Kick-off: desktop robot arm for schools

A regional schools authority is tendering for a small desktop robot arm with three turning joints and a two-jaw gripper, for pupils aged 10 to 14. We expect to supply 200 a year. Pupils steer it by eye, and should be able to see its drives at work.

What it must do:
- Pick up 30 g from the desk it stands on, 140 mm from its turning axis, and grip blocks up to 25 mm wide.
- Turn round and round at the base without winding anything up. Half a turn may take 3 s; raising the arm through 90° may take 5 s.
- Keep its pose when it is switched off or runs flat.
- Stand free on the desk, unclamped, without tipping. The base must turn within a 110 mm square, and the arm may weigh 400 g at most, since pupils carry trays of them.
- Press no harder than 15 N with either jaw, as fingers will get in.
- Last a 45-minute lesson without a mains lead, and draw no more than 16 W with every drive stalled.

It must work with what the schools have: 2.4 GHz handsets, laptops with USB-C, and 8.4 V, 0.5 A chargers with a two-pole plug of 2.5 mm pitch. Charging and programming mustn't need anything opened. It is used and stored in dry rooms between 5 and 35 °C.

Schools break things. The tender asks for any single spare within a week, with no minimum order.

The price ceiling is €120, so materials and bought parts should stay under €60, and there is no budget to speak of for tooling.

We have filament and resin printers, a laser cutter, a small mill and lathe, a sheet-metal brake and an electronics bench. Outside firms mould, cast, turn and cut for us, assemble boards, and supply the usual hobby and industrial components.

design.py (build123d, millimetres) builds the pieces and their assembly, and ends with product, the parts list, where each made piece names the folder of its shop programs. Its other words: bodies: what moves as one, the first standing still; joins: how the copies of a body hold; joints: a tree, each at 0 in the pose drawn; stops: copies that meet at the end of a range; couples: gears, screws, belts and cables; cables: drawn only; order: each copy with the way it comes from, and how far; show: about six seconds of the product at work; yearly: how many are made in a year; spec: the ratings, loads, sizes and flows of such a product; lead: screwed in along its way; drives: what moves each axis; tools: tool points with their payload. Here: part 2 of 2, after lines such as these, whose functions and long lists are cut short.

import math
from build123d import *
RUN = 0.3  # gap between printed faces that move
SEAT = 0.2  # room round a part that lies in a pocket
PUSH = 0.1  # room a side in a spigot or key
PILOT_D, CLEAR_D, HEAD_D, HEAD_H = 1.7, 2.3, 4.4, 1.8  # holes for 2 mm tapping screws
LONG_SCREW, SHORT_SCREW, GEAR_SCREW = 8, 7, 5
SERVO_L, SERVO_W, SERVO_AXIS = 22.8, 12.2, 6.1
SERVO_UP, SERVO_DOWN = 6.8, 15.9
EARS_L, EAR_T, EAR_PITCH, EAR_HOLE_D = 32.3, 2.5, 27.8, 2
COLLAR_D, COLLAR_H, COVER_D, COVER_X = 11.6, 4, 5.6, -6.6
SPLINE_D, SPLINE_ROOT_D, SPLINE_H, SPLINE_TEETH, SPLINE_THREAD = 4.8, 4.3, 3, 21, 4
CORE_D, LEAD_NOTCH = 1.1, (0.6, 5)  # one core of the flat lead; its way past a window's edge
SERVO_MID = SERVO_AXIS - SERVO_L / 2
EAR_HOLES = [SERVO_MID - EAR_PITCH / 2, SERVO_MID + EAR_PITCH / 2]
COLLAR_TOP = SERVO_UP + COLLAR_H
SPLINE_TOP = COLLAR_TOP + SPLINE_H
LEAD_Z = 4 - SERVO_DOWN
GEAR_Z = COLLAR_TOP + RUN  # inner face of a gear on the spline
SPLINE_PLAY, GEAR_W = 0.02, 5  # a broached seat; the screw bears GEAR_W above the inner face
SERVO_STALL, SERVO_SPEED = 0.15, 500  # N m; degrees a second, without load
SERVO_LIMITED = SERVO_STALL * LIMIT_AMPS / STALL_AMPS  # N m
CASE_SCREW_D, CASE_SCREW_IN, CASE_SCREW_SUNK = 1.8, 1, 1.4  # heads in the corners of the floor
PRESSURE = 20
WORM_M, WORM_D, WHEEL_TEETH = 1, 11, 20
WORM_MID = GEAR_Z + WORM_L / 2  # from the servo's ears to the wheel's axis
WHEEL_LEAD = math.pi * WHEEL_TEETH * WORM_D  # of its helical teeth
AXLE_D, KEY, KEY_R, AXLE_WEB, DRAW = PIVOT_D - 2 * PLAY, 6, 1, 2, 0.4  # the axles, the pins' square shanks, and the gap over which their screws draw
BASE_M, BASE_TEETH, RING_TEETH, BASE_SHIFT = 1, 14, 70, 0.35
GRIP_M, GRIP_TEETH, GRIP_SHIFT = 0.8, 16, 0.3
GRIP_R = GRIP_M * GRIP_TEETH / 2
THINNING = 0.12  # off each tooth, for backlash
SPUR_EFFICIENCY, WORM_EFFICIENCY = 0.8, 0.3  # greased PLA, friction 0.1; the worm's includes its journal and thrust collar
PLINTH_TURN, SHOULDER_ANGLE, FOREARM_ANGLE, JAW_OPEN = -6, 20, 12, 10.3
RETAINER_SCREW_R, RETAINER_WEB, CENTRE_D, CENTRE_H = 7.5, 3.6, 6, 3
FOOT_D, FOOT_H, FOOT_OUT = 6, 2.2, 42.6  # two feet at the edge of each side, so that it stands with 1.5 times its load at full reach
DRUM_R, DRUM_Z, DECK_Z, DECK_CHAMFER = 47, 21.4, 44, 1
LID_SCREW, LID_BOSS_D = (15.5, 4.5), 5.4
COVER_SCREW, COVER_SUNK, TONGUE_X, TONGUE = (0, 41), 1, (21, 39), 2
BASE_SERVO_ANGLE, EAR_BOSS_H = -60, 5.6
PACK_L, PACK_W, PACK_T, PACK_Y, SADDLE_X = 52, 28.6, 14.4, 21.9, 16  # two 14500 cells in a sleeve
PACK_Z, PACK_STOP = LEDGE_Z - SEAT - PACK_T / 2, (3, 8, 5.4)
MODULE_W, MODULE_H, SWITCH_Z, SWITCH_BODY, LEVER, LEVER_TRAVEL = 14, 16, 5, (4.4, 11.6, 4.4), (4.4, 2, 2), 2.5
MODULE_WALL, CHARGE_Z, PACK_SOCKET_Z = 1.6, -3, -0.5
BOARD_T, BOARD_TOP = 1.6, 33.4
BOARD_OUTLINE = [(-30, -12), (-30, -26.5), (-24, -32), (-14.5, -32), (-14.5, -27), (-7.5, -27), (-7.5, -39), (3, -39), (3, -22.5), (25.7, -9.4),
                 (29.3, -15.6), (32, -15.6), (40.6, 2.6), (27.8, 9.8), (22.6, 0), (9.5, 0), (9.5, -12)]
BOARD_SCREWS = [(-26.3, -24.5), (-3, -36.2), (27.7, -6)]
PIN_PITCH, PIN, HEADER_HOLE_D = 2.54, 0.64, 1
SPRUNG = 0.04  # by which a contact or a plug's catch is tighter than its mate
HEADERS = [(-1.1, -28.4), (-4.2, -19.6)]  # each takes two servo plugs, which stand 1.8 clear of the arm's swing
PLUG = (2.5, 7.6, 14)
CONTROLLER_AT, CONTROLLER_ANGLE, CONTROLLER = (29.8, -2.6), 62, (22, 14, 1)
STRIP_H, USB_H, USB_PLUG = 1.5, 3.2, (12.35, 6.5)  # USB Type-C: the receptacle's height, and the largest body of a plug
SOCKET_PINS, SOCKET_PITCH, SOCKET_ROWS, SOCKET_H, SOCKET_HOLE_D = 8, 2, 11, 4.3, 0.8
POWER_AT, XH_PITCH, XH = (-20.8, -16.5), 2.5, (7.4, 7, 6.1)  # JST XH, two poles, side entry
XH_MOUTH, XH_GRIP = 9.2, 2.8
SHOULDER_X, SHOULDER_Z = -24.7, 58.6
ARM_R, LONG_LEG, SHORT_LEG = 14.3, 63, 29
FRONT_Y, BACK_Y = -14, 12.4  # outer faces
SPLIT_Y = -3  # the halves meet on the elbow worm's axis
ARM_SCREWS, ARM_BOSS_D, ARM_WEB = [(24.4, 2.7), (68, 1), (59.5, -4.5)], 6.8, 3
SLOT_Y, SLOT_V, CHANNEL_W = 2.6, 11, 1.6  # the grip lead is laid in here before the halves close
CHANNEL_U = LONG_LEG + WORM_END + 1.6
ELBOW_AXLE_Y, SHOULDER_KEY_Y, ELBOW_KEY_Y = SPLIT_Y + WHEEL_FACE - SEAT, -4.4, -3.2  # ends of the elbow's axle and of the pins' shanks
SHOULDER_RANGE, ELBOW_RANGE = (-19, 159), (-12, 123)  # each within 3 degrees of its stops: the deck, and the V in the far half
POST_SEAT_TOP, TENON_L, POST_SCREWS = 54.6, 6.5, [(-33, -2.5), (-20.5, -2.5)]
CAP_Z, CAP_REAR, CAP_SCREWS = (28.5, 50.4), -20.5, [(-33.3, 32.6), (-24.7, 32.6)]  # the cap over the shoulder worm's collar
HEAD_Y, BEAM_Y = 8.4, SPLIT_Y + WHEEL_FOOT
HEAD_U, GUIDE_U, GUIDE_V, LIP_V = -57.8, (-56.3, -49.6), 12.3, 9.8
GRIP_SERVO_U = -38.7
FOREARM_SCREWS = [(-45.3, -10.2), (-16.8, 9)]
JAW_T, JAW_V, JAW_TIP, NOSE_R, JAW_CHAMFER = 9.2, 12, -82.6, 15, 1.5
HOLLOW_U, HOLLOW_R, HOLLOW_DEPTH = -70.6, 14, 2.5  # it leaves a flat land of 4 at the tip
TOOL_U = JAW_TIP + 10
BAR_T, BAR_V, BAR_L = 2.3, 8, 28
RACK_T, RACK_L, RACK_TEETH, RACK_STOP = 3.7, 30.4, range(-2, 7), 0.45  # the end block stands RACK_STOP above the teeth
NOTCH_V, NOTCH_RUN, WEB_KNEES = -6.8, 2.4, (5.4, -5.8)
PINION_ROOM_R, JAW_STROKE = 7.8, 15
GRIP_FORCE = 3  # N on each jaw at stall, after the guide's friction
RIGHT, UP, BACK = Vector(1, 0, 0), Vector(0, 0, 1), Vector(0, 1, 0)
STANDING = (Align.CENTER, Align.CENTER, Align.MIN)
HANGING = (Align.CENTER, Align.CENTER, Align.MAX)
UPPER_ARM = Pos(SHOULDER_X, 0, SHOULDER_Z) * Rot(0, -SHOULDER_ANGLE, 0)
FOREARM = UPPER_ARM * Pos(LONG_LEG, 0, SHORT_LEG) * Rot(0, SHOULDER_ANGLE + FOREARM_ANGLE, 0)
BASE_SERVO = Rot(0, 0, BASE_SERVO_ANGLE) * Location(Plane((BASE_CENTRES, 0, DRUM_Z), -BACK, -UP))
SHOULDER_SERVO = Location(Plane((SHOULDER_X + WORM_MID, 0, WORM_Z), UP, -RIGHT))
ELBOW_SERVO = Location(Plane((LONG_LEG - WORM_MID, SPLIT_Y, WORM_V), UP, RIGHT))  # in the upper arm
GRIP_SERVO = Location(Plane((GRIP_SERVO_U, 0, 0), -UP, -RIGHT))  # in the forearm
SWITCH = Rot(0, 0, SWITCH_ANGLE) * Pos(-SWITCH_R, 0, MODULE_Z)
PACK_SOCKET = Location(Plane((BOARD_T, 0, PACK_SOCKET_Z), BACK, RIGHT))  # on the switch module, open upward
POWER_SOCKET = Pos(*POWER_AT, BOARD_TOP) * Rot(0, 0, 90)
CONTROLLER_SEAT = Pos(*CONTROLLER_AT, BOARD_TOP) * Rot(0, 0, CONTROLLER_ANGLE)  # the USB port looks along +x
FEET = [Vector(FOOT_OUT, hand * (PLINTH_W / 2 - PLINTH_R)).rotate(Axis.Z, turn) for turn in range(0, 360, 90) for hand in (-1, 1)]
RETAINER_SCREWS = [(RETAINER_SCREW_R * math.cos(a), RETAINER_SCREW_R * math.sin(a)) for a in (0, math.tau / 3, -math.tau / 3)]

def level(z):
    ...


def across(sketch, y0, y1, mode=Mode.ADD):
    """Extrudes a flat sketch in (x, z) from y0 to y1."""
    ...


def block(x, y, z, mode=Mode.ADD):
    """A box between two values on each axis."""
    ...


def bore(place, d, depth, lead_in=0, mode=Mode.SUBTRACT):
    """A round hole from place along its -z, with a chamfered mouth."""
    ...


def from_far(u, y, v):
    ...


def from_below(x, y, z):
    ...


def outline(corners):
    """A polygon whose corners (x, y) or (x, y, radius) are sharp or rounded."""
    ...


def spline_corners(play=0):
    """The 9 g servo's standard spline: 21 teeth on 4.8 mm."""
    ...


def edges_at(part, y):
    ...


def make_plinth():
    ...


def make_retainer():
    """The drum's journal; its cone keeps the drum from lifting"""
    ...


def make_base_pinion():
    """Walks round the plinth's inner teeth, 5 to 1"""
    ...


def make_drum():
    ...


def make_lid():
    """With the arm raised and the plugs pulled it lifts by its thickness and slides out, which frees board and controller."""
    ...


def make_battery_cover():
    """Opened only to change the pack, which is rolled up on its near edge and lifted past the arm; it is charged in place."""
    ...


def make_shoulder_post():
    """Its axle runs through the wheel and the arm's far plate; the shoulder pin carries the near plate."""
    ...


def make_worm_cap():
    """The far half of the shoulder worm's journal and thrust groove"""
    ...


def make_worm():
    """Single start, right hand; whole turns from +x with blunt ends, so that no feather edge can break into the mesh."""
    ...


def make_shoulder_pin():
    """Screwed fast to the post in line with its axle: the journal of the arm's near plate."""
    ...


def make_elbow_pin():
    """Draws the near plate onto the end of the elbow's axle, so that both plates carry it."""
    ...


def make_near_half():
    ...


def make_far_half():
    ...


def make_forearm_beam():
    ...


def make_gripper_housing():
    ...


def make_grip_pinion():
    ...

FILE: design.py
def make_jaw():
    """Rack below, guide bar above; the other jaw is this one turned half round, and each bar keeps the other's rack in its lane over 10 mm or more."""
    rear, bar_u, rack_end = HEAD_U - RUN, GUIDE_U[0] + SEAT, GUIDE_U[1] - SEAT
    rack_u, neck_v = rack_end - RACK_T, LIP_V - RUN
    nose_u = JAW_TIP + NOSE_R - math.sqrt(NOSE_R**2 - JAW_V**2)
    pitch, slope, datum = math.pi * GRIP_M, math.tan(math.radians(PRESSURE)), -GRIP_R - GRIP_SHIFT * GRIP_M
    tip_v, root_v = datum + GRIP_M, datum - 1.2 * GRIP_M
    with BuildSketch(mode=Mode.PRIVATE) as finger:
        with BuildLine():
            Polyline((nose_u, JAW_V), (rear, JAW_V), (rear, -JAW_V), (nose_u, -JAW_V))
            ThreePointArc((nose_u, -JAW_V), (JAW_TIP, 0), (nose_u, JAW_V))
        make_face()
    root = outline([(rear - JAW_CHAMFER, neck_v), (bar_u + BAR_T, neck_v), (bar_u + BAR_T, WEB_KNEES[0]), (rack_end, WEB_KNEES[1]), (rack_end, -JAW_V), (rack_u, -JAW_V),
                    (rack_u, NOTCH_V), (rear + NOTCH_RUN, NOTCH_V), (rear, -neck_v), (rear - JAW_CHAMFER, -neck_v)])
    with BuildSketch(mode=Mode.PRIVATE) as rack:  # in (y, v); a gap lies under the pinion when the jaws are shut
        with Locations((-JAW_T, -JAW_V)):
            Rectangle(RACK_L, JAW_V + root_v, align=Align.MIN)
        width = lambda v: (pitch / 2 - THINNING) / 2 - (v - datum) * slope
        for y in ((k + 0.5) * pitch for k in RACK_TEETH):
            Polygon((y - width(root_v), root_v), (y + width(root_v), root_v), (y + width(tip_v), tip_v), (y - width(tip_v), tip_v), align=None)
        y, end, top = (RACK_TEETH.stop + 0.5) * pitch, RACK_L - JAW_T, tip_v + RACK_STOP  # the opening stop: the pinion's next tooth lands on this block
        Polygon((y - width(root_v), root_v), (end, root_v), (end, top), (y - width(top), top), align=None)
    with BuildPart() as jaw:
        across(finger.sketch, -JAW_T, 0)
        chamfer(edges_at(jaw, -JAW_T).filter_by(lambda e: e.center().X < rear - 1), JAW_CHAMFER)
        with Locations((HOLLOW_U, HOLLOW_R - HOLLOW_DEPTH, 0)):
            Cylinder(HOLLOW_R, 2 * JAW_V, mode=Mode.SUBTRACT)
        across(root, -JAW_T, 0)
        relief_u = GRIP_SERVO_U - GEAR_Z - GEAR_W - HEAD_H - SEAT
        bore(Pos(rack_end, 0, 0) * Rot(0, 90, 0), 2 * PINION_ROOM_R, rack_end - relief_u)
        extrude(Plane.YZ.offset(rack_u) * rack.sketch, amount=RACK_T, dir=RIGHT)
        block((bar_u, bar_u + BAR_T), (-JAW_T, BAR_L - JAW_T), (BAR_V, JAW_V))
        chamfer(edges_at(jaw, RACK_L - JAW_T) + edges_at(jaw, BAR_L - JAW_T), RUN)
    return jaw.part


# ---- Bought parts
def make_servo_case():
    with BuildPart() as case:
        with Locations((SERVO_MID, 0, -SERVO_DOWN)):
            Box(SERVO_L, SERVO_W, SERVO_UP + SERVO_DOWN, align=STANDING)
        fillet(case.edges(), 0.6)
        for z in (3.6, -10.2):  # seams between lid, middle and floor
            with BuildSketch(level(z)):
                with Locations((SERVO_MID, 0)):
                    Rectangle(SERVO_L + 1, SERVO_W + 1)
                    RectangleRounded(SERVO_L - 0.3, SERVO_W - 0.3, 0.5, mode=Mode.SUBTRACT)
            extrude(amount=0.2, mode=Mode.SUBTRACT)
        with Locations((SERVO_MID, 0, -SERVO_DOWN)):
            with GridLocations(SERVO_L - 2 * CASE_SCREW_IN, SERVO_W - 2 * CASE_SCREW_IN, 2, 2):
                Cylinder(CASE_SCREW_D / 2 + RUN, CASE_SCREW_SUNK, align=STANDING, mode=Mode.SUBTRACT)
                with Locations((0, 0, CASE_SCREW_SUNK)):
                    Cylinder(CASE_SCREW_D / 2, CASE_SCREW_SUNK / 2, align=HANGING)
        with BuildSketch():
            with Locations((SERVO_MID, 0)):
                RectangleRounded(EARS_L, SERVO_W, 1)
                with GridLocations(EAR_PITCH, 0, 2, 1):
                    Circle(EAR_HOLE_D / 2, mode=Mode.SUBTRACT)
                with GridLocations(EARS_L, 0, 2, 1):
                    Rectangle(EARS_L - EAR_PITCH, 1, mode=Mode.SUBTRACT)
        extrude(amount=EAR_T)
        with BuildSketch(level(SERVO_UP - 1)):
            Circle(COLLAR_D / 2)
            with Locations((COVER_X, 0)):
                Circle(COVER_D / 2)
        extrude(amount=COLLAR_H + 1)
        bore(Pos(0, 0, COLLAR_TOP), SPLINE_D + 0.2, 3)
        with Locations((SERVO_AXIS, 0, LEAD_Z)):  # where the lead comes out
            Box(5, 3 * CORE_D + 0.8, CORE_D + 1.2, mode=Mode.SUBTRACT)
    return case.part


def make_servo_output():
    with BuildPart() as output:
        bore(Pos(0, 0, COLLAR_TOP), SPLINE_D + 0.1, 2.9, mode=Mode.ADD)
        extrude(level(COLLAR_TOP) * outline(spline_corners()), amount=SPLINE_H, dir=UP)
        bore(Pos(0, 0, SPLINE_TOP), 2, SPLINE_THREAD)
    return output.part


def pan_screw(length, head_d, point):
    with BuildPart() as screw:
        with BuildSketch(Plane.XZ):
            Polygon((0, -length), (1 - point / 2, -length), (1, point - length), (1, 0), (head_d / 2, 0), (head_d / 2, 0.9), (1.25, 1.6), (0, 1.6), align=None)
        revolve(axis=Axis.Z)
        with Locations((0, 0, 1.6)):
            for turn in (0, 90):
                Box(2, 0.45, 1, rotation=(0, 0, turn), align=HANGING, mode=Mode.SUBTRACT)
    return screw.part


def make_long_screw():
    return pan_screw(LONG_SCREW, 3.8, 1.6)


def make_short_screw():
    return pan_screw(SHORT_SCREW, 3.8, 1.6)


def make_gear_screw():
    return pan_screw(GEAR_SCREW, 4, 0.3)


def make_foot():
    with BuildPart() as foot:
        Cylinder(FOOT_D / 2, FOOT_H, align=HANGING)
        fillet(foot.edges().sort_by(Axis.Z)[0], 0.2)
    return foot.part


def make_battery():
    with BuildPart() as pack:
        with BuildSketch(Plane.YZ):
            SlotOverall(PACK_W, PACK_T)
        extrude(amount=PACK_L / 2, both=True)
        fillet(pack.edges().filter_by(Axis.X, reverse=True), 1)
    return pack.part


def xh_socket(place, mouth):
    """JST XH socket, two poles: lies on z = 0 of place, open toward +y at mouth."""
    with Locations(place * Pos(0, mouth - XH[1] / 2, XH[2] / 2)):
        Box(*XH)
        with Locations((0, 1, 0)):
            Box(XH[0] - 1.5, XH[1], XH[2] - 1.8, mode=Mode.SUBTRACT)
        with Locations((0, 1, XH[2] / 2)):  # keyway
            Box(3.4, XH[1], 2, mode=Mode.SUBTRACT)


def make_power_socket():
    with BuildPart() as socket:
        xh_socket(Pos(0, 0, 0), XH_MOUTH)
        for x in (-XH_PITCH / 2, XH_PITCH / 2):
            block((x - PIN / 2, x + PIN / 2), (-PIN / 2, PIN / 2), (-3, XH[2] / 2))
            block((x - PIN / 2, x + PIN / 2), (-PIN / 2, XH_MOUTH - XH[1]), (XH[2] / 2, XH[2] / 2 + PIN))
    return socket.part


def make_power_plug():
    """JST XH plug; the socket's mouth is at y = 0."""
    with BuildPart() as plug:
        half = (XH[0] - 1.5 + SPRUNG) / 2
        block((-half, half), (1 - XH[1], XH_GRIP), (0.9, XH[2] - 0.9))
        block((-1.5, 1.5), (2 - XH[1], XH_GRIP), (XH[2] - 0.9, XH[2] - 0.2))
        block((-XH[0] / 2, XH[0] / 2), (XH_GRIP - 0.8, XH_GRIP), (0.9, XH[2] - 0.2))  # the flange that it is pulled by
        for x in (-XH_PITCH / 2, XH_PITCH / 2):
            bore(from_far(x, XH_GRIP, XH[2] / 2), 1.6, 2)
    return plug.part


def make_switch_module():
    """A switch harness on a small board. The pack plugs in inside; the changeover switch joins it to the receiver or, when off, to the charging socket outside"""
    with BuildPart() as module:
        block((0, BOARD_T), (-MODULE_W / 2, MODULE_W / 2), (-MODULE_H / 2, MODULE_H / 2))
        with Locations((-SWITCH_BODY[0] / 2, 0, SWITCH_Z)):
            Box(*SWITCH_BODY)
        with Locations((-SWITCH_BODY[0], 0, SWITCH_Z)):
            Box(2, LEVER[1] + LEVER_TRAVEL, LEVER[2] + PUSH, mode=Mode.SUBTRACT)
        xh_socket(PACK_SOCKET, 0)
        xh_socket(Pos(0, 0, CHARGE_Z - XH[2] / 2) * Rot(0, 0, 90), XH[1])
    return module.part


def make_switch_lever():
    with BuildPart() as lever:
        Box(*LEVER, align=(Align.MAX, Align.CENTER, Align.CENTER))
    return lever.part


def header_pins():
    return [(i * PIN_PITCH / 2, j * PIN_PITCH) for i in (-1, 1) for j in (-1, 0, 1)]


def socket_pins():
    return [((k - (SOCKET_PINS - 1) / 2) * SOCKET_PITCH, 0) for k in range(SOCKET_PINS)]


def make_servo_header():
    with BuildPart() as header:
        Box(2 * PIN_PITCH, 3 * PIN_PITCH, PIN_PITCH, align=STANDING)
        with Locations(*[(x, y, -3) for x, y in header_pins()]):
            Box(PIN, PIN, 11.5, align=STANDING)
    return header.part


def make_servo_plug():
    with BuildPart() as plug:
        Box(*PLUG, align=STANDING)
        chamfer(plug.edges().filter_by(Axis.Z).group_by(Axis.X)[-1], 0.3)  # the bevels mark one of its broad sides
        with GridLocations(0, PIN_PITCH, 1, 3):
            Box(PIN - SPRUNG, PIN - SPRUNG, 7, align=STANDING, mode=Mode.SUBTRACT)
        with Locations((0, 0, PLUG[2])):
            Box(1.8, PLUG[1] - 0.8, 3, align=HANGING, mode=Mode.SUBTRACT)
    return plug.part


def make_controller_socket():
    with BuildPart() as socket:
        Box(SOCKET_PINS * SOCKET_PITCH, SOCKET_PITCH, SOCKET_H, align=STANDING)
        with Locations(*socket_pins()):
            Box(0.5, 0.5, 2.8, align=HANGING)
        with Locations(*[(x, y, SOCKET_H) for x, y in socket_pins()]):
            Box(0.5 - SPRUNG, 0.5 - SPRUNG, 4, align=HANGING, mode=Mode.SUBTRACT)
    return socket.part


def make_controller():
    """ESP32-C3 radio module; its pin strips stand on z = 0, the shield and USB-C port hang between them."""
    end = CONTROLLER[0] / 2
    with BuildPart() as controller:
        with BuildSketch(level(STRIP_H)):
            RectangleRounded(*CONTROLLER[:2], 1.5)
        extrude(amount=CONTROLLER[2])
        with GridLocations(0, SOCKET_ROWS, 1, 2):
            Box(SOCKET_PINS * SOCKET_PITCH, 2, STRIP_H, align=STANDING)
            with Locations(*socket_pins()):
                Box(0.5, 0.5, 3, align=HANGING)
        with BuildSketch(Plane.YZ.offset(end)) as port:
            with Locations((0, STRIP_H - USB_H / 2)):
                RectangleRounded(8.9, USB_H, 1.3)
        extrude(amount=-7.4)
        extrude(offset(port.sketch, -0.3, mode=Mode.PRIVATE), amount=6.2, dir=-RIGHT, mode=Mode.SUBTRACT)
        block((-7, 2), (-4, 4), (STRIP_H - 1.6, STRIP_H))
    return controller.part


def make_receiver_board():
    with BuildPart() as board:
        extrude(outline([(*corner, 1.2) for corner in BOARD_OUTLINE]), amount=BOARD_T, dir=UP)
        with BuildSketch():
            with Locations(*BOARD_SCREWS):
                Circle(1.1)
            with Locations(*HEADERS):
                with Locations(*header_pins()):
                    Circle(HEADER_HOLE_D / 2)
            with Locations(Pos(0, 0, -BOARD_TOP) * CONTROLLER_SEAT):
                with GridLocations(SOCKET_PITCH, SOCKET_ROWS, SOCKET_PINS, 2):
                    Circle(SOCKET_HOLE_D / 2)
            with Locations(Pos(0, 0, -BOARD_TOP) * POWER_SOCKET):
                with GridLocations(XH_PITCH, 0, 2, 1):
                    Circle(HEADER_HOLE_D / 2)
        extrude(amount=BOARD_T, mode=Mode.SUBTRACT)
    return board.part


if __name__ == "__main__":
    servo_case, servo_output, worm, jaw = make_servo_case(), make_servo_output(), make_worm(), make_jaw()
    long_screw, short_screw, gear_screw, foot = make_long_screw(), make_short_screw(), make_gear_screw(), make_foot()
    header, plug, socket, power_plug = make_servo_header(), make_servo_plug(), make_controller_socket(), make_power_plug()

    plinth = Rot(0, 0, PLINTH_TURN)
    elbow_servo, grip_servo = UPPER_ARM * ELBOW_SERVO, FOREARM * GRIP_SERVO
    # Each output stands at the angle at which its gear meshes
    base_shaft = BASE_SERVO * Rot(0, 0, 90 - RING_TEETH / BASE_TEETH * (PLINTH_TURN - BASE_SERVO_ANGLE))
    shoulder_shaft = SHOULDER_SERVO * Rot(0, 0, WHEEL_TEETH * SHOULDER_ANGLE)
    elbow_shaft = elbow_servo * Rot(0, 0, WHEEL_TEETH * (SHOULDER_ANGLE + FOREARM_ANGLE))
    grip_shaft = grip_servo * Rot(0, 0, math.degrees(JAW_OPEN / GRIP_R))
    shafts = [base_shaft, shoulder_shaft, elbow_shaft, grip_shaft]
    on_spline = Pos(0, 0, GEAR_Z)
    plugs = [(x + hand * PIN_PITCH / 2, y, BOARD_TOP + PIN_PITCH) for x, y in HEADERS for hand in (-1, 1)]

    assembly = Compound(children=[
        plinth * make_plinth(),  # Plinth-1
        *[plinth * Pos(at + UP * FOOT_H) * foot for at in FEET],  # Foot
        Pos() * make_drum(),  # Drum-1
        Pos() * make_retainer(),  # Retainer-1
        Pos() * make_lid(),  # Lid-1
        Pos() * make_battery_cover(),  # Battery cover-1
        Pos() * make_shoulder_post(),  # Shoulder post-1
        Pos() * make_worm_cap(),  # Worm cap-1
        *[at * servo_case for at in (BASE_SERVO, SHOULDER_SERVO, elbow_servo)],  # Joint servo case
        *[at * servo_output for at in shafts[:3]],  # Joint servo output
        grip_servo * servo_case,  # Grip servo case-1
        grip_shaft * servo_output,  # Grip servo output-1
        base_shaft * on_spline * make_base_pinion(),  # Base pinion-1
        *[at * on_spline * worm for at in (shoulder_shaft, elbow_shaft)],  # Worm
        grip_shaft * on_spline * make_grip_pinion(),  # Grip pinion-1
        *[at * on_spline * Pos(0, 0, GEAR_W) * gear_screw for at in (base_shaft, grip_shaft)],  # Gear screw
        UPPER_ARM * make_near_half(),  # Upper arm near half-1
        UPPER_ARM * make_far_half(),  # Upper arm far half-1
        from_far(SHOULDER_X, FRONT_Y, SHOULDER_Z) * make_shoulder_pin(),  # Shoulder pin-1
        UPPER_ARM * from_far(LONG_LEG, FRONT_Y, SHORT_LEG) * make_elbow_pin(),  # Elbow pin-1
        FOREARM * make_forearm_beam(),  # Forearm beam-1
        FOREARM * make_gripper_housing(),  # Gripper housing-1
        *[FOREARM * Rot(turn, 0, 0) * Pos(0, -JAW_OPEN, 0) * jaw for turn in (0, 180)],  # Jaw
        Pos(0, PACK_Y, PACK_Z) * make_battery(),  # Battery-1
        SWITCH * make_switch_module(),  # Switch module-1
        SWITCH * Pos(1 - SWITCH_BODY[0], LEVER_TRAVEL / 2, SWITCH_Z) * make_switch_lever(),  # Switch lever-1
        Pos(0, 0, BOARD_TOP - BOARD_T) * make_receiver_board(),  # Receiver board-1
        *[Pos(*at, BOARD_TOP) * header for at in HEADERS],  # Servo header
        *[Pos(*at) * plug for at in plugs],  # Servo plug
        *[CONTROLLER_SEAT * at * socket for at in GridLocations(0, SOCKET_ROWS, 1, 2)],  # Controller socket
        CONTROLLER_SEAT * Pos(0, 0, SOCKET_H) * make_controller(),  # Controller-1
        POWER_SOCKET * make_power_socket(),  # Power socket-1
        *[at * power_plug for at in (POWER_SOCKET * Pos(0, XH_MOUTH, 0), SWITCH * PACK_SOCKET)],  # Power plug
        *[from_below(x, y, DRUM_Z - RETAINER_WEB) * long_screw for x, y in RETAINER_SCREWS],  # Long screw
        *[from_below(x, y, DRUM_Z) * long_screw for x, y in POST_SCREWS],  # Long screw
        *[UPPER_ARM * from_far(u, SPLIT_Y + ARM_WEB, v) * long_screw for u, v in ARM_SCREWS],  # Long screw
        *[FOREARM * from_far(u, HEAD_Y - HEAD_H, v) * long_screw for u, v in FOREARM_SCREWS],  # Long screw
        *[link * from_far(0, y + DRAW + AXLE_WEB, 0) * long_screw for link, y in ((UPPER_ARM, SHOULDER_KEY_Y), (FOREARM, ELBOW_KEY_Y))],  # Long screw
        *[from_far(x, ARM_WEB, z) * long_screw for x, z in CAP_SCREWS],  # Long screw
        *[BASE_SERVO * Pos(x, 0, EAR_T) * short_screw for x in EAR_HOLES],  # Short screw
        *[SHOULDER_SERVO * from_below(x, 0, 0) * short_screw for x in EAR_HOLES],  # Short screw
        *[elbow_servo * from_below(x, 0, 0) * short_screw for x in EAR_HOLES[:1]],  # Short screw
        *[Pos(*at, BOARD_TOP) * short_screw for at in BOARD_SCREWS],  # Short screw
        *[Pos(*at, DECK_Z - sunk) * short_screw for at, sunk in ((LID_SCREW, HEAD_H), (COVER_SCREW, COVER_SUNK))],  # Short screw
    ])


# ---- The product
def point(place, x=0, y=0, z=0):
    return [round(v, 3) for v in (place * Pos(x, y, z)).position]


def way(place, x=0, y=0, z=1):
    return [round(v, 5) for v in ((place * Pos(x, y, z)).position - place.position).normalized()]


def copies(name, *numbers):
    return [f"{name}-{n}" for n in numbers]


def printed(name, finish="#e3dccf plastic"):
    return {name: {"folder": name.lower().replace(" ", "_"), "material": "PLA", "finish": finish}}


def servo(name, bought):
    thread = {"male": False, "d": 2, "pitch": 0.4, "from": [0, 0, SPLINE_TOP], "to": [0, 0, SPLINE_TOP - SPLINE_THREAD]}
    return {f"{name} case": {"bought": bought, "material": "pa6, glass-filled", "finish": "black plastic", "grams": 8.3},
            f"{name} output": {"bought": bought, "material": "brass", "finish": "brass", "grams": 0.7, "threads": [thread]}}


def part(bought, material, finish, grams):
    return {"bought": bought, "material": material, "finish": finish, "grams": grams}


def drive(joint, case, output, torque, ratio, efficiency):
    """Peak is from the most torque that the servo can give; a third of it may be used steadily; the speed is that without load."""
    peak = torque * ratio * efficiency
    return {"joint": joint, "by": [case, output], "rated": round(peak / 3, 2), "peak": round(peak, 2), "speed": round(SERVO_SPEED / ratio)}


WORLD, YELLOW = Location(), "#f2b705 plastic"
ELBOW_AT, GRIP_AT = UPPER_ARM * ELBOW_SERVO, FOREARM * GRIP_SERVO
ALL_FEET = copies("Foot", *range(1, len(FEET) + 1))
BASE_RATIO = RING_TEETH / BASE_TEETH
GRIP_RANGE = [math.degrees(travel / GRIP_R) for travel in (-JAW_OPEN, JAW_STROKE - JAW_OPEN)]
JAW_RANGE = [-JAW_OPEN, JAW_STROKE - JAW_OPEN]

FRAMES = {"turret": WORLD, "upper arm": UPPER_ARM, "forearm": FOREARM}
CORES = {-1: "#4a1c12 plastic", 0: "#c0280f plastic", 1: "#f07a1e plastic"}  # brown 0 V, red 5 V, orange signal
POWER_CORES, POWER_D = {-1: "black plastic", 1: "#c0280f plastic"}, 1.3


def on(body, *corners):
    """Corners (x, y, z, the way in which the cores lie side by side, bend radius) in a link's own coordinates."""
    return [(body, Vector(point(FRAMES[body], x, y, z)), Vector(way(FRAMES[body], *flat)), radius) for x, y, z, flat, radius in corners]


def lead(corners, cores=CORES, d=CORE_D, pitch=CORE_D):
    """One cable a core, straight from corner to corner with an arc at each; at a corner without a radius it hangs free between two links."""
    cables = []
    for k, finish in cores.items():
        spots = [at + flat * (k * pitch) for _, at, flat, _ in corners]
        legs = [b - a for a, b in zip(spots, spots[1:])]
        marks = [(corners[0][0], spots[0], legs[0])]
        for i, (before, after) in enumerate(zip(legs, legs[1:]), 1):
            if corners[i][3] is None:
                continue
            room = min(before.length * (0.9 if i == 1 else 0.5), after.length * (0.9 if i == len(legs) - 1 else 0.5))
            cut = min(room, corners[i][3] * math.tan(math.radians(before.get_angle(after)) / 2))
            for leg, reach in ((before, -cut), (after, cut)):
                at = spots[i] + leg.normalized() * reach
                if (at - marks[-1][1]).length > 0.3:
                    marks.append((corners[i][0], at, leg))
        marks.append((corners[-1][0], spots[-1], legs[-1]))
        cables.append({"d": d, "finish": finish, "through": [[body, [round(v, 2) for v in at], [round(v, 3) for v in leg.normalized()]] for body, at, leg in marks]})
    return cables


def twin(corners):
    """Along these corners the two cores of a power lead lie against each other; they part only for its plug."""
    return [(body, at, flat * (POWER_D / XH_PITCH), radius) for body, at, flat, radius in corners]


def into_plug(header, hand, top):
    x, y = HEADERS[header]
    return on("turret", (x + hand * PIN_PITCH / 2, y, top, Y, 4), (x + hand * PIN_PITCH / 2, y, BOARD_TOP + PIN_PITCH + PLUG[2] - 2.6, Y, 0))


X, Y, Z, MINUS_X, NEAR = (1, 0, 0), (0, 1, 0), (0, 0, 1), (-1, 0, 0), (0, -1, 0)
GRIP_LEAD_U, ELBOW_LEAD_U, SHOULDER_LEAD_X = GRIP_SERVO_U - LEAD_Z, LONG_LEG - WORM_MID + LEAD_Z, SHOULDER_X + WORM_MID - LEAD_Z
# Under the forearm, over the elbow, through the upper arm, out of its lower window and round a free loop
GRIP_LEAD = [
    *on("forearm", (GRIP_LEAD_U, 0, -3.7, NEAR, 0), (GRIP_LEAD_U, 0, -8.1, NEAR, 3.5), (-15.8, 1.4, -6.4, NEAR, 5), (-9.6, 0.7, 12, NEAR, 9), (11, 0.7, 30, NEAR, None)),
    *on("upper arm", (78.6, 0.7, 21, NEAR, 14), (CHANNEL_U + CHANNEL_W / 2, 0.7, 12.4, NEAR, 5), (CHANNEL_U + CHANNEL_W / 2, 0.7, 4.5, NEAR, 8), (73.4, 0.7, -4.5, NEAR, 10), (67.5, -0.9, -10.8, NEAR, 10), (45, -0.9, -10.6, NEAR, 10),
        (35.2, -1.5, -9, Z, 4.5), (33.4, -13.6, -7.6, Z, 4.5)),
    *on("turret", (-22.5, -25.5, 60.8, Z, 7), (-18.5, -40, 60.6, Z, 7), (6.5, -33, 61.4, Z, 4), (5.8, -25, 58.6, (-1, 1, 1), 4)),
    *into_plug(0, 1, 54.3)]
# Down behind the servo, over the post, down its front and round the board
ELBOW_LEAD = [
    *on("upper arm", (ELBOW_LEAD_U, SPLIT_Y, 17.5, NEAR, 0), (ELBOW_LEAD_U, SPLIT_Y, 22.8, NEAR, 3.6), (26.2, SPLIT_Y, 22.8, NEAR, 3.5), (27.8, -4, 7.8, NEAR, 4), (15.5, -6.5, 9.3, NEAR, 8)),
    *on("turret", (-38.5, -8.5, 84, NEAR, None), (-40.6, -5, 60, NEAR, 14), (-39.4, 0, 48, NEAR, 10), (-39.4, 0, 38, NEAR, 10), (-40.5, 0, 27.5, X, 4.5),
        (-39.7, -16.6, 27.5, (3, 1, 0), 8), (-29.4, -29.4, 27.5, (1, 2, 0), 8), (-12.6, -29.4, 27.5, Y, 4.5), (-12.6, -29.4, 42, Y, 10), (-10, -26.5, 54.6, Y, 4.5)),
    *into_plug(1, 1, 54.6)]

# Over the servo's near side, through the lid and under the board
SHOULDER_LEAD = [
    *on("turret", (SHOULDER_LEAD_X, 0, 47, (-1, -4, 0), 0), (SHOULDER_LEAD_X, 0, 53, (-2, -1, 0), 3.7), (3.8, -7.8, 53, MINUS_X, 3.7), (3.8, -7.4, 36, MINUS_X, 6),
        (-2.5, -12, 26, MINUS_X, 4.5), (-2.5, -29.4, 26, (-1, 1, 0), 4.5), (-11.1, -29.4, 26, Y, 4), (-11.1, -29.4, 42, Y, 10), (-9.6, -26.5, 53.2, Y, 4)),
    *into_plug(1, -1, 53.2)]
# Down from the servo's end and under the board
OUTWARD = way(BASE_SERVO, 0, 1, 0)
BASE_LEAD = [
    *on("turret", *[(*point(BASE_SERVO, x, 0, z), OUTWARD, radius) for x, z, radius in ((4, LEAD_Z, 0), (8.4, LEAD_Z, 3.6), (13, -7.2, 4))],
        (-3, -29.4, 28.6, Y, 6), (-9.6, -29.4, 28.6, Y, 4), (-9.6, -29.4, 42, Y, 10), (-9.6, -29.2, 52.4, Y, 3.6)),
    *into_plug(0, -1, 52.4)]
# From the pack's end along its far edge to the switch module, long enough to lift the pack out while it is plugged in
ALONG_MODULE, PACK_PLUG = way(SWITCH, 0, 1, 0), SWITCH * PACK_SOCKET * Pos(0, 0, XH[2] / 2)
BATTERY_LEAD = [
    *twin(on("turret", (PACK_L / 2, PACK_Y, 36, Z, 0), (34.5, PACK_Y, 37, Z, 4), (25.5, 35.2, 40.1, (0, -2, 1), 5), (-27.5, 35.2, 40.1, (0, -1, 1), 5), (-27, 19.5, 39.8, Z, 4))),
    *on("turret", (*point(PACK_PLUG, y=7.3), ALONG_MODULE, 4), (*point(PACK_PLUG, y=XH_GRIP - 1.5), ALONG_MODULE, 0))]
# From the module round the front of the post to the receiver
POWER_PLUG = POWER_SOCKET * Pos(0, XH_MOUTH, XH[2] / 2)
POWER_LEAD = on("turret", (*point(SWITCH, BOARD_T, -5.1, -2), Z, 0), (-32.5, 11.2, 31, Z, 4), (-42.9, 5, 31, Z, 5), (-42.9, -7, 31, Z, 8),
                (*point(POWER_PLUG, y=8.5), Y, 4), (*point(POWER_PLUG, y=XH_GRIP - 1.5), Y, 0))

product = {
    "name": "CyberBrick desktop robotic arm",
    "yearly": 200,
    "pieces": {
        **printed("Plinth"), **printed("Retainer"), **printed("Drum"), **printed("Lid"), **printed("Battery cover"), **printed("Shoulder post"), **printed("Worm cap"),
        **printed("Upper arm near half"), **printed("Upper arm far half"), **printed("Shoulder pin"), **printed("Elbow pin"),
        **printed("Forearm beam"), **printed("Gripper housing"), **printed("Jaw"),
        **printed("Worm", YELLOW), **printed("Base pinion", YELLOW), **printed("Grip pinion", YELLOW),
        "Receiver board": {"folder": "receiver_board", "material": "FR4", "finish": "black plastic"},  # black solder mask
        **servo("Joint servo", "hobby servo micro 9 g, turns on and on, 0.15 N m, 5 V 0.7 A"),
        **servo("Grip servo", "hobby servo micro 9 g, plastic gears, 180 degrees, 0.15 N m, 5 V 0.7 A"),
        "Battery": part("lithium-ion pack 2S 14500, 7.4 V 800 mAh, with protection board that balances, and cuts off by its own thermistor", "lithium-ion cells", "#2f6f8f plastic", 42),
        "Switch module": part("power switch module with charging socket, changeover slide switch 3 A 12 V, XH sockets and lead", "FR4", "black plastic", 2.9),
        "Switch lever": part("power switch module with charging socket, changeover slide switch 3 A 12 V, XH sockets and lead", "pom", "black plastic", 0.1),
        "Controller": part("ESP32-C3 controller module, 2.4 GHz radio, USB-C, 5 V 0.5 W", "FR4", "#22406e paint", 2.5),
        "Controller socket": part("pin header, female 1x8, 2 mm pitch, 4.3 mm high, 2 A", "pbt", "black plastic", 0.2),
        "Servo header": part("servo header for two plugs, 2 x 3 pins at 2.54 mm, 3 A", "brass", "black plastic", 0.3),
        "Servo plug": part("servo plug, 3 poles, 2.54 mm pitch, 3 A", "pa6", "black plastic", 0.4),
        "Power socket": part("JST XH socket S2B-XH-A, 2 poles, 3 A", "pa6", "white plastic", 0.3),
        "Power plug": part("JST XH plug XHP-2, 2 poles, 3 A", "pa6", "white plastic", 0.2),
        "Foot": part(f"self-adhesive rubber foot {FOOT_D} x {FOOT_H}, flat, 1 kg", "polyurethane", "black rubber", 0.1),
        "Long screw": {"bought": f"TAPPING 2x{LONG_SCREW}"},
        "Short screw": {"bought": f"TAPPING 2x{SHORT_SCREW}"},
        "Gear screw": {"bought": f"ISO7045 M2x{GEAR_SCREW}"},  # with a nylon locking patch
    },
    "bodies": {
        "plinth": ["Plinth-1", *ALL_FEET],
        "turret": ["Drum-1", "Retainer-1", "Lid-1", "Battery cover-1", "Shoulder post-1", "Worm cap-1", "Shoulder pin-1", *copies("Joint servo case", 1, 2),
                   "Battery-1", "Switch module-1", "Receiver board-1", "Controller-1", "Power socket-1", *copies("Power plug", 1, 2), *copies("Servo header", 1, 2), *copies("Controller socket", 1, 2),
                   *copies("Servo plug", 1, 2, 3, 4), *copies("Long screw", 1, 2, 3, 4, 5, 11, 13, 14), *copies("Short screw", 1, 2, 3, 4, 6, 7, 8, 9, 10)],
        "base rotor": ["Joint servo output-1", "Base pinion-1", "Gear screw-1"],
        "shoulder rotor": ["Joint servo output-2", "Worm-1"],
        "upper arm": ["Upper arm near half-1", "Upper arm far half-1", "Elbow pin-1", "Joint servo case-3", "Short screw-5", *copies("Long screw", 6, 7, 8, 12)],
        "elbow rotor": ["Joint servo output-3", "Worm-2"],
        "forearm": ["Forearm beam-1", "Gripper housing-1", "Grip servo case-1", *copies("Long screw", 9, 10)],
        "grip rotor": ["Grip servo output-1", "Grip pinion-1", "Gear screw-2"],
        "near jaw": ["Jaw-1"],
        "far jaw": ["Jaw-2"],
        "switch lever": ["Switch lever-1"],
    },
    "joins": [
        *[[foot, "Plinth-1", "glue"] for foot in ALL_FEET],
        *[[soldered, "Receiver board-1", "solder"] for soldered in ("Power socket-1", *copies("Servo header", 1, 2), *copies("Controller socket", 1, 2))],
        *[[f"Servo plug-{n}", f"Servo header-{(n + 1) // 2}", "press"] for n in (1, 2, 3, 4)],
        *[["Controller-1", socket, "press"] for socket in copies("Controller socket", 1, 2)],
        ["Power plug-1", "Power socket-1", "press"], ["Power plug-2", "Switch module-1", "press"],
    ],
    "joints": [
        # Board and battery turn with the drum, so the base turns on and on; one turn is listed
        # Base, shoulder and elbow know no position: the operator keeps the ranges, and at a stop the receiver limits the servo's current and ends the move
        {"name": "base", "type": "hinge", "on": "plinth", "moves": "turret", "at": [0, 0, DRUM_Z], "axis": [0, 0, 1], "range": [-180, 180]},
        {"name": "shoulder", "type": "hinge", "on": "turret", "moves": "upper arm", "at": point(UPPER_ARM), "axis": [0, -1, 0], "range": SHOULDER_RANGE},
        {"name": "elbow", "type": "hinge", "on": "upper arm", "moves": "forearm", "at": point(FOREARM), "axis": [0, 1, 0], "range": ELBOW_RANGE},
        # The grip ends where the jaws meet, and where the pinion meets the racks' end blocks; the servo's middle is set at half stroke
        {"name": "grip", "type": "hinge", "on": "forearm", "moves": "grip rotor", "at": point(GRIP_AT, z=SPLINE_TOP), "axis": way(GRIP_AT), "range": GRIP_RANGE},
        {"name": "base pinion", "type": "hinge", "on": "turret", "moves": "base rotor", "at": point(BASE_SERVO, z=SPLINE_TOP), "axis": [0, 0, 1]},
        {"name": "shoulder worm", "type": "hinge", "on": "turret", "moves": "shoulder rotor", "at": point(SHOULDER_SERVO, z=WORM_MID), "axis": way(SHOULDER_SERVO)},
        {"name": "elbow worm", "type": "hinge", "on": "upper arm", "moves": "elbow rotor", "at": point(ELBOW_AT, z=WORM_MID), "axis": way(ELBOW_AT)},
        {"name": "near jaw", "type": "slide", "on": "forearm", "moves": "near jaw", "at": point(FOREARM, GUIDE_U[1] - RACK_T / 2), "axis": [0, -1, 0], "range": JAW_RANGE},
        {"name": "far jaw", "type": "slide", "on": "forearm", "moves": "far jaw", "at": point(FOREARM, GUIDE_U[1] - RACK_T / 2), "axis": [0, 1, 0], "range": JAW_RANGE},
        {"name": "switch", "type": "slide", "on": "turret", "moves": "switch lever", "at": point(SWITCH, -SWITCH_BODY[0], 0, SWITCH_Z), "axis": way(SWITCH, 0, -1, 0), "range": [0, LEVER_TRAVEL]},
    ],
    "stops": [{"joint": f"{which} jaw", "at": JAW_RANGE[1], "between": [f"Jaw-{n}", "Grip pinion-1"]} for n, which in enumerate(("near", "far"), 1)],
    "couples": [
        {"follows": "base pinion", "drive": "base", "ratio": -BASE_RATIO, "between": ["Base pinion-1", "Plinth-1"]},
        {"follows": "shoulder worm", "drive": "shoulder", "ratio": WHEEL_TEETH, "between": ["Worm-1", "Upper arm far half-1"]},
        {"follows": "elbow worm", "drive": "elbow", "ratio": WHEEL_TEETH, "between": ["Worm-2", "Forearm beam-1"]},
        {"follows": "near jaw", "drive": "grip", "ratio": math.radians(GRIP_R), "between": ["Jaw-1", "Grip pinion-1"]},
        {"follows": "far jaw", "drive": "grip", "ratio": math.radians(GRIP_R), "between": ["Jaw-2", "Grip pinion-1"]},
    ],
    "drives": [
        drive("base", "Joint servo case-1", "Joint servo output-1", SERVO_LIMITED, BASE_RATIO, SPUR_EFFICIENCY),
        drive("shoulder", "Joint servo case-2", "Joint servo output-2", SERVO_LIMITED, WHEEL_TEETH, WORM_EFFICIENCY),
        drive("elbow", "Joint servo case-3", "Joint servo output-3", SERVO_LIMITED, WHEEL_TEETH, WORM_EFFICIENCY),
        drive("grip", "Grip servo case-1", "Grip servo output-1", SERVO_LIMITED, 1, 1),
    ],
    "tools": [{"on": "Gripper housing-1", "at": point(FOREARM, TOOL_U), "payload_kg": 0.03}],
    # Battery rail: pack, 6 to 8.4 V, 1.3 A at 7.4 V with all four servos stalled -> battery lead -> switch module, the stop for all drives -> power lead -> receiver's XH socket -> 3 A fuse.
    # Charging: the kit's 8.4 V 0.5 A charger plugs into the switch module from outside, and reaches the pack while the switch is off.
    # Servo rail: the receiver's low-dropout step-down converter, 5 V, 4 A, of which the servos take 1.4 A at most, and the controller 0.35 A behind a diode and a store of its own.
    # Each servo is behind a switch that holds it to 0.35 A and flags a stall, at which the controller ends the move of base, shoulder or elbow.
    # Base and grip, on the near header, also run over a shunt; the controller reads it, and eases the grip back to 0.25 A.
    # Each servo holds its own driver (the grip's also a potentiometer) and takes 50 Hz pulses from the controller by its lead's orange core. There are no brakes or outside encoders.
    "cables": [*lead(GRIP_LEAD), *lead(ELBOW_LEAD), *lead(SHOULDER_LEAD), *lead(BASE_LEAD),
               *lead(BATTERY_LEAD, POWER_CORES, POWER_D, XH_PITCH / 2), *lead(POWER_LEAD, POWER_CORES, POWER_D, XH_PITCH / 2)],
    "order": [
        {"group": "gripper", "steps": [
            {"put": ["Gripper housing-1"]},
            {"put": ["Grip servo case-1", "Grip servo output-1"], "from": [0, 1, 0], "travel": 20},
            {"put": ["Forearm beam-1"], "from": [0, 1, 0], "travel": 15},
            {"put": copies("Long screw", 9, 10), "from": [0, 1, 0], "travel": 15},
            {"put": ["Jaw-1"], "from": [0, -1, 0], "travel": 25},
            {"put": ["Jaw-2"], "from": [0, 1, 0], "travel": 25},
            {"put": ["Grip pinion-1"], "from": way(GRIP_AT), "travel": 40},
            {"put": ["Gear screw-2"], "from": way(GRIP_AT), "travel": 40},
        ]},
        {"group": "elbow drive", "steps": [
            {"put": ["Joint servo case-3", "Joint servo output-3"]},
            {"put": ["Worm-2"], "from": way(ELBOW_AT), "travel": 10},
        ]},
        {"group": "forearm in mesh", "steps": [
            {"put": ["@gripper"]},
            {"put": ["@elbow drive"], "from": way(UPPER_ARM, z=-1), "travel": 10},
        ]},
        {"group": "shoulder drive", "steps": [
            {"put": ["Joint servo case-2", "Joint servo output-2"]},
            {"put": ["Worm-1"], "from": [-1, 0, 0], "travel": 10},
        ]},
        {"group": "post", "steps": [
            {"put": ["Shoulder post-1"]},
            {"put": ["@shoulder drive"], "from": [0, 1, 0], "travel": 25},
            {"put": ["Worm cap-1"], "from": [0, 1, 0], "travel": 15},
            {"put": copies("Long screw", 13, 14), "from": [0, 1, 0], "travel": 15},
            {"put": copies("Short screw", 3, 4), "from": [1, 0, 0], "travel": 25},
        ]},
        # All is laid into the open far half, the grip lead into its channel too, so that no plug has to pass there; the near half and its pins come off again alone
        {"group": "arm", "steps": [
            {"put": ["Upper arm far half-1"]},
            {"put": ["@forearm in mesh"], "from": [0, -1, 0], "travel": 35},
            {"put": ["Short screw-5"], "from": way(ELBOW_AT, z=-1), "travel": 12},
            {"put": ["@post"], "from": [0, -1, 0], "travel": 20, "lead": WHEEL_LEAD, "at": point(UPPER_ARM)},
            {"put": ["Upper arm near half-1"], "from": [0, -1, 0], "travel": 20},
            {"put": copies("Long screw", 6, 7, 8), "from": [0, 1, 0], "travel": 25},
            {"put": ["Shoulder pin-1", "Elbow pin-1"], "from": [0, -1, 0], "travel": 15},
            {"put": copies("Long screw", 11, 12), "from": [0, 1, 0], "travel": 25},
        ]},
        {"group": "receiver", "steps": [
            {"put": ["Receiver board-1"]},
            {"put": ["Power socket-1", *copies("Servo header", 1, 2), *copies("Controller socket", 1, 2)], "from": [0, 0, 1], "travel": 10},
            {"put": ["Power plug-1"], "from": way(POWER_SOCKET, 0, 1, 0), "travel": 10},
        ]},
        # The arm lies beside the drum while its leads are laid in and their plugs are brought up through the lid's opening
        {"group": "turret", "steps": [
            {"put": ["Drum-1"]},
            {"put": ["Joint servo case-1", "Joint servo output-1"], "from": [0, 0, -1], "travel": 20},
            {"put": copies("Short screw", 1, 2), "from": [0, 0, -1], "travel": 20},
            {"put": ["Base pinion-1"], "from": [0, 0, -1], "travel": 10},
            {"put": ["Gear screw-1"], "from": [0, 0, -1], "travel": 10},
            {"put": ["@receiver", "Switch module-1", "Switch lever-1"], "from": [0, 0, 1], "travel": 25},  # together, as the power lead joins them
            {"put": copies("Short screw", 6, 7, 8), "from": [0, 0, 1], "travel": 25},
            {"put": ["Controller-1"], "from": [0, 0, 1], "travel": 15},
            {"put": ["Battery-1"], "from": [0, 0, 1], "travel": 25},
            {"put": ["Power plug-2"], "from": [0, 0, 1], "travel": 20},
            {"put": ["Lid-1"], "from": [0, 0, 1], "travel": 15},
            {"put": ["Short screw-9"], "from": [0, 0, 1], "travel": 15},
            {"put": ["Battery cover-1"], "from": [0, 1, 0], "travel": 45},
            {"put": ["Short screw-10"], "from": [0, 0, 1], "travel": 15},
            {"put": ["@arm"], "from": [0, 0, 1], "travel": 30},
            {"put": copies("Long screw", 4, 5), "from": [0, 0, -1], "travel": 15},
            {"put": copies("Servo plug", 1, 3), "from": [0, 0, 1], "travel": 12},
            {"put": copies("Servo plug", 2, 4), "from": [0, 0, 1], "travel": 16},
        ]},
        {"put": ["Plinth-1"]},
        {"put": ALL_FEET, "from": [0, 0, -1], "travel": 5},
        {"put": ["@turret"], "from": [0, 0, 1], "travel": 25},
        {"put": ["Retainer-1"], "from": [0, 0, -1], "travel": 30},
        {"put": copies("Long screw", 1, 2, 3), "from": [0, 0, -1], "travel": 30},
    ],
    "show": [
        {"move": {"shoulder": 50, "elbow": 35, "grip": 40}, "seconds": 2.3},
        {"move": {"shoulder": 105, "elbow": 20, "base": -40}, "seconds": 2.5},
        {"move": {"grip": -85}, "seconds": 0.5},
        {"move": {"shoulder": 80, "elbow": 48, "base": 55}, "seconds": 1.3},
        {"move": {"grip": 20}, "seconds": 0.4},
    ],
    "spec": {"grams": 300, "volts": 7.4, "watts": 10, "loads": [
        *[{"joint": joint, "newton_metres": round(SERVO_LIMITED * WHEEL_TEETH * WORM_EFFICIENCY, 2)} for joint in ("shoulder", "elbow")],
        {"on": "Jaw-1", "newtons": GRIP_FORCE, "way": [0, -1, 0], "at": point(FOREARM, TOOL_U, -JAW_OPEN - HOLLOW_DEPTH)},
    ]},
}
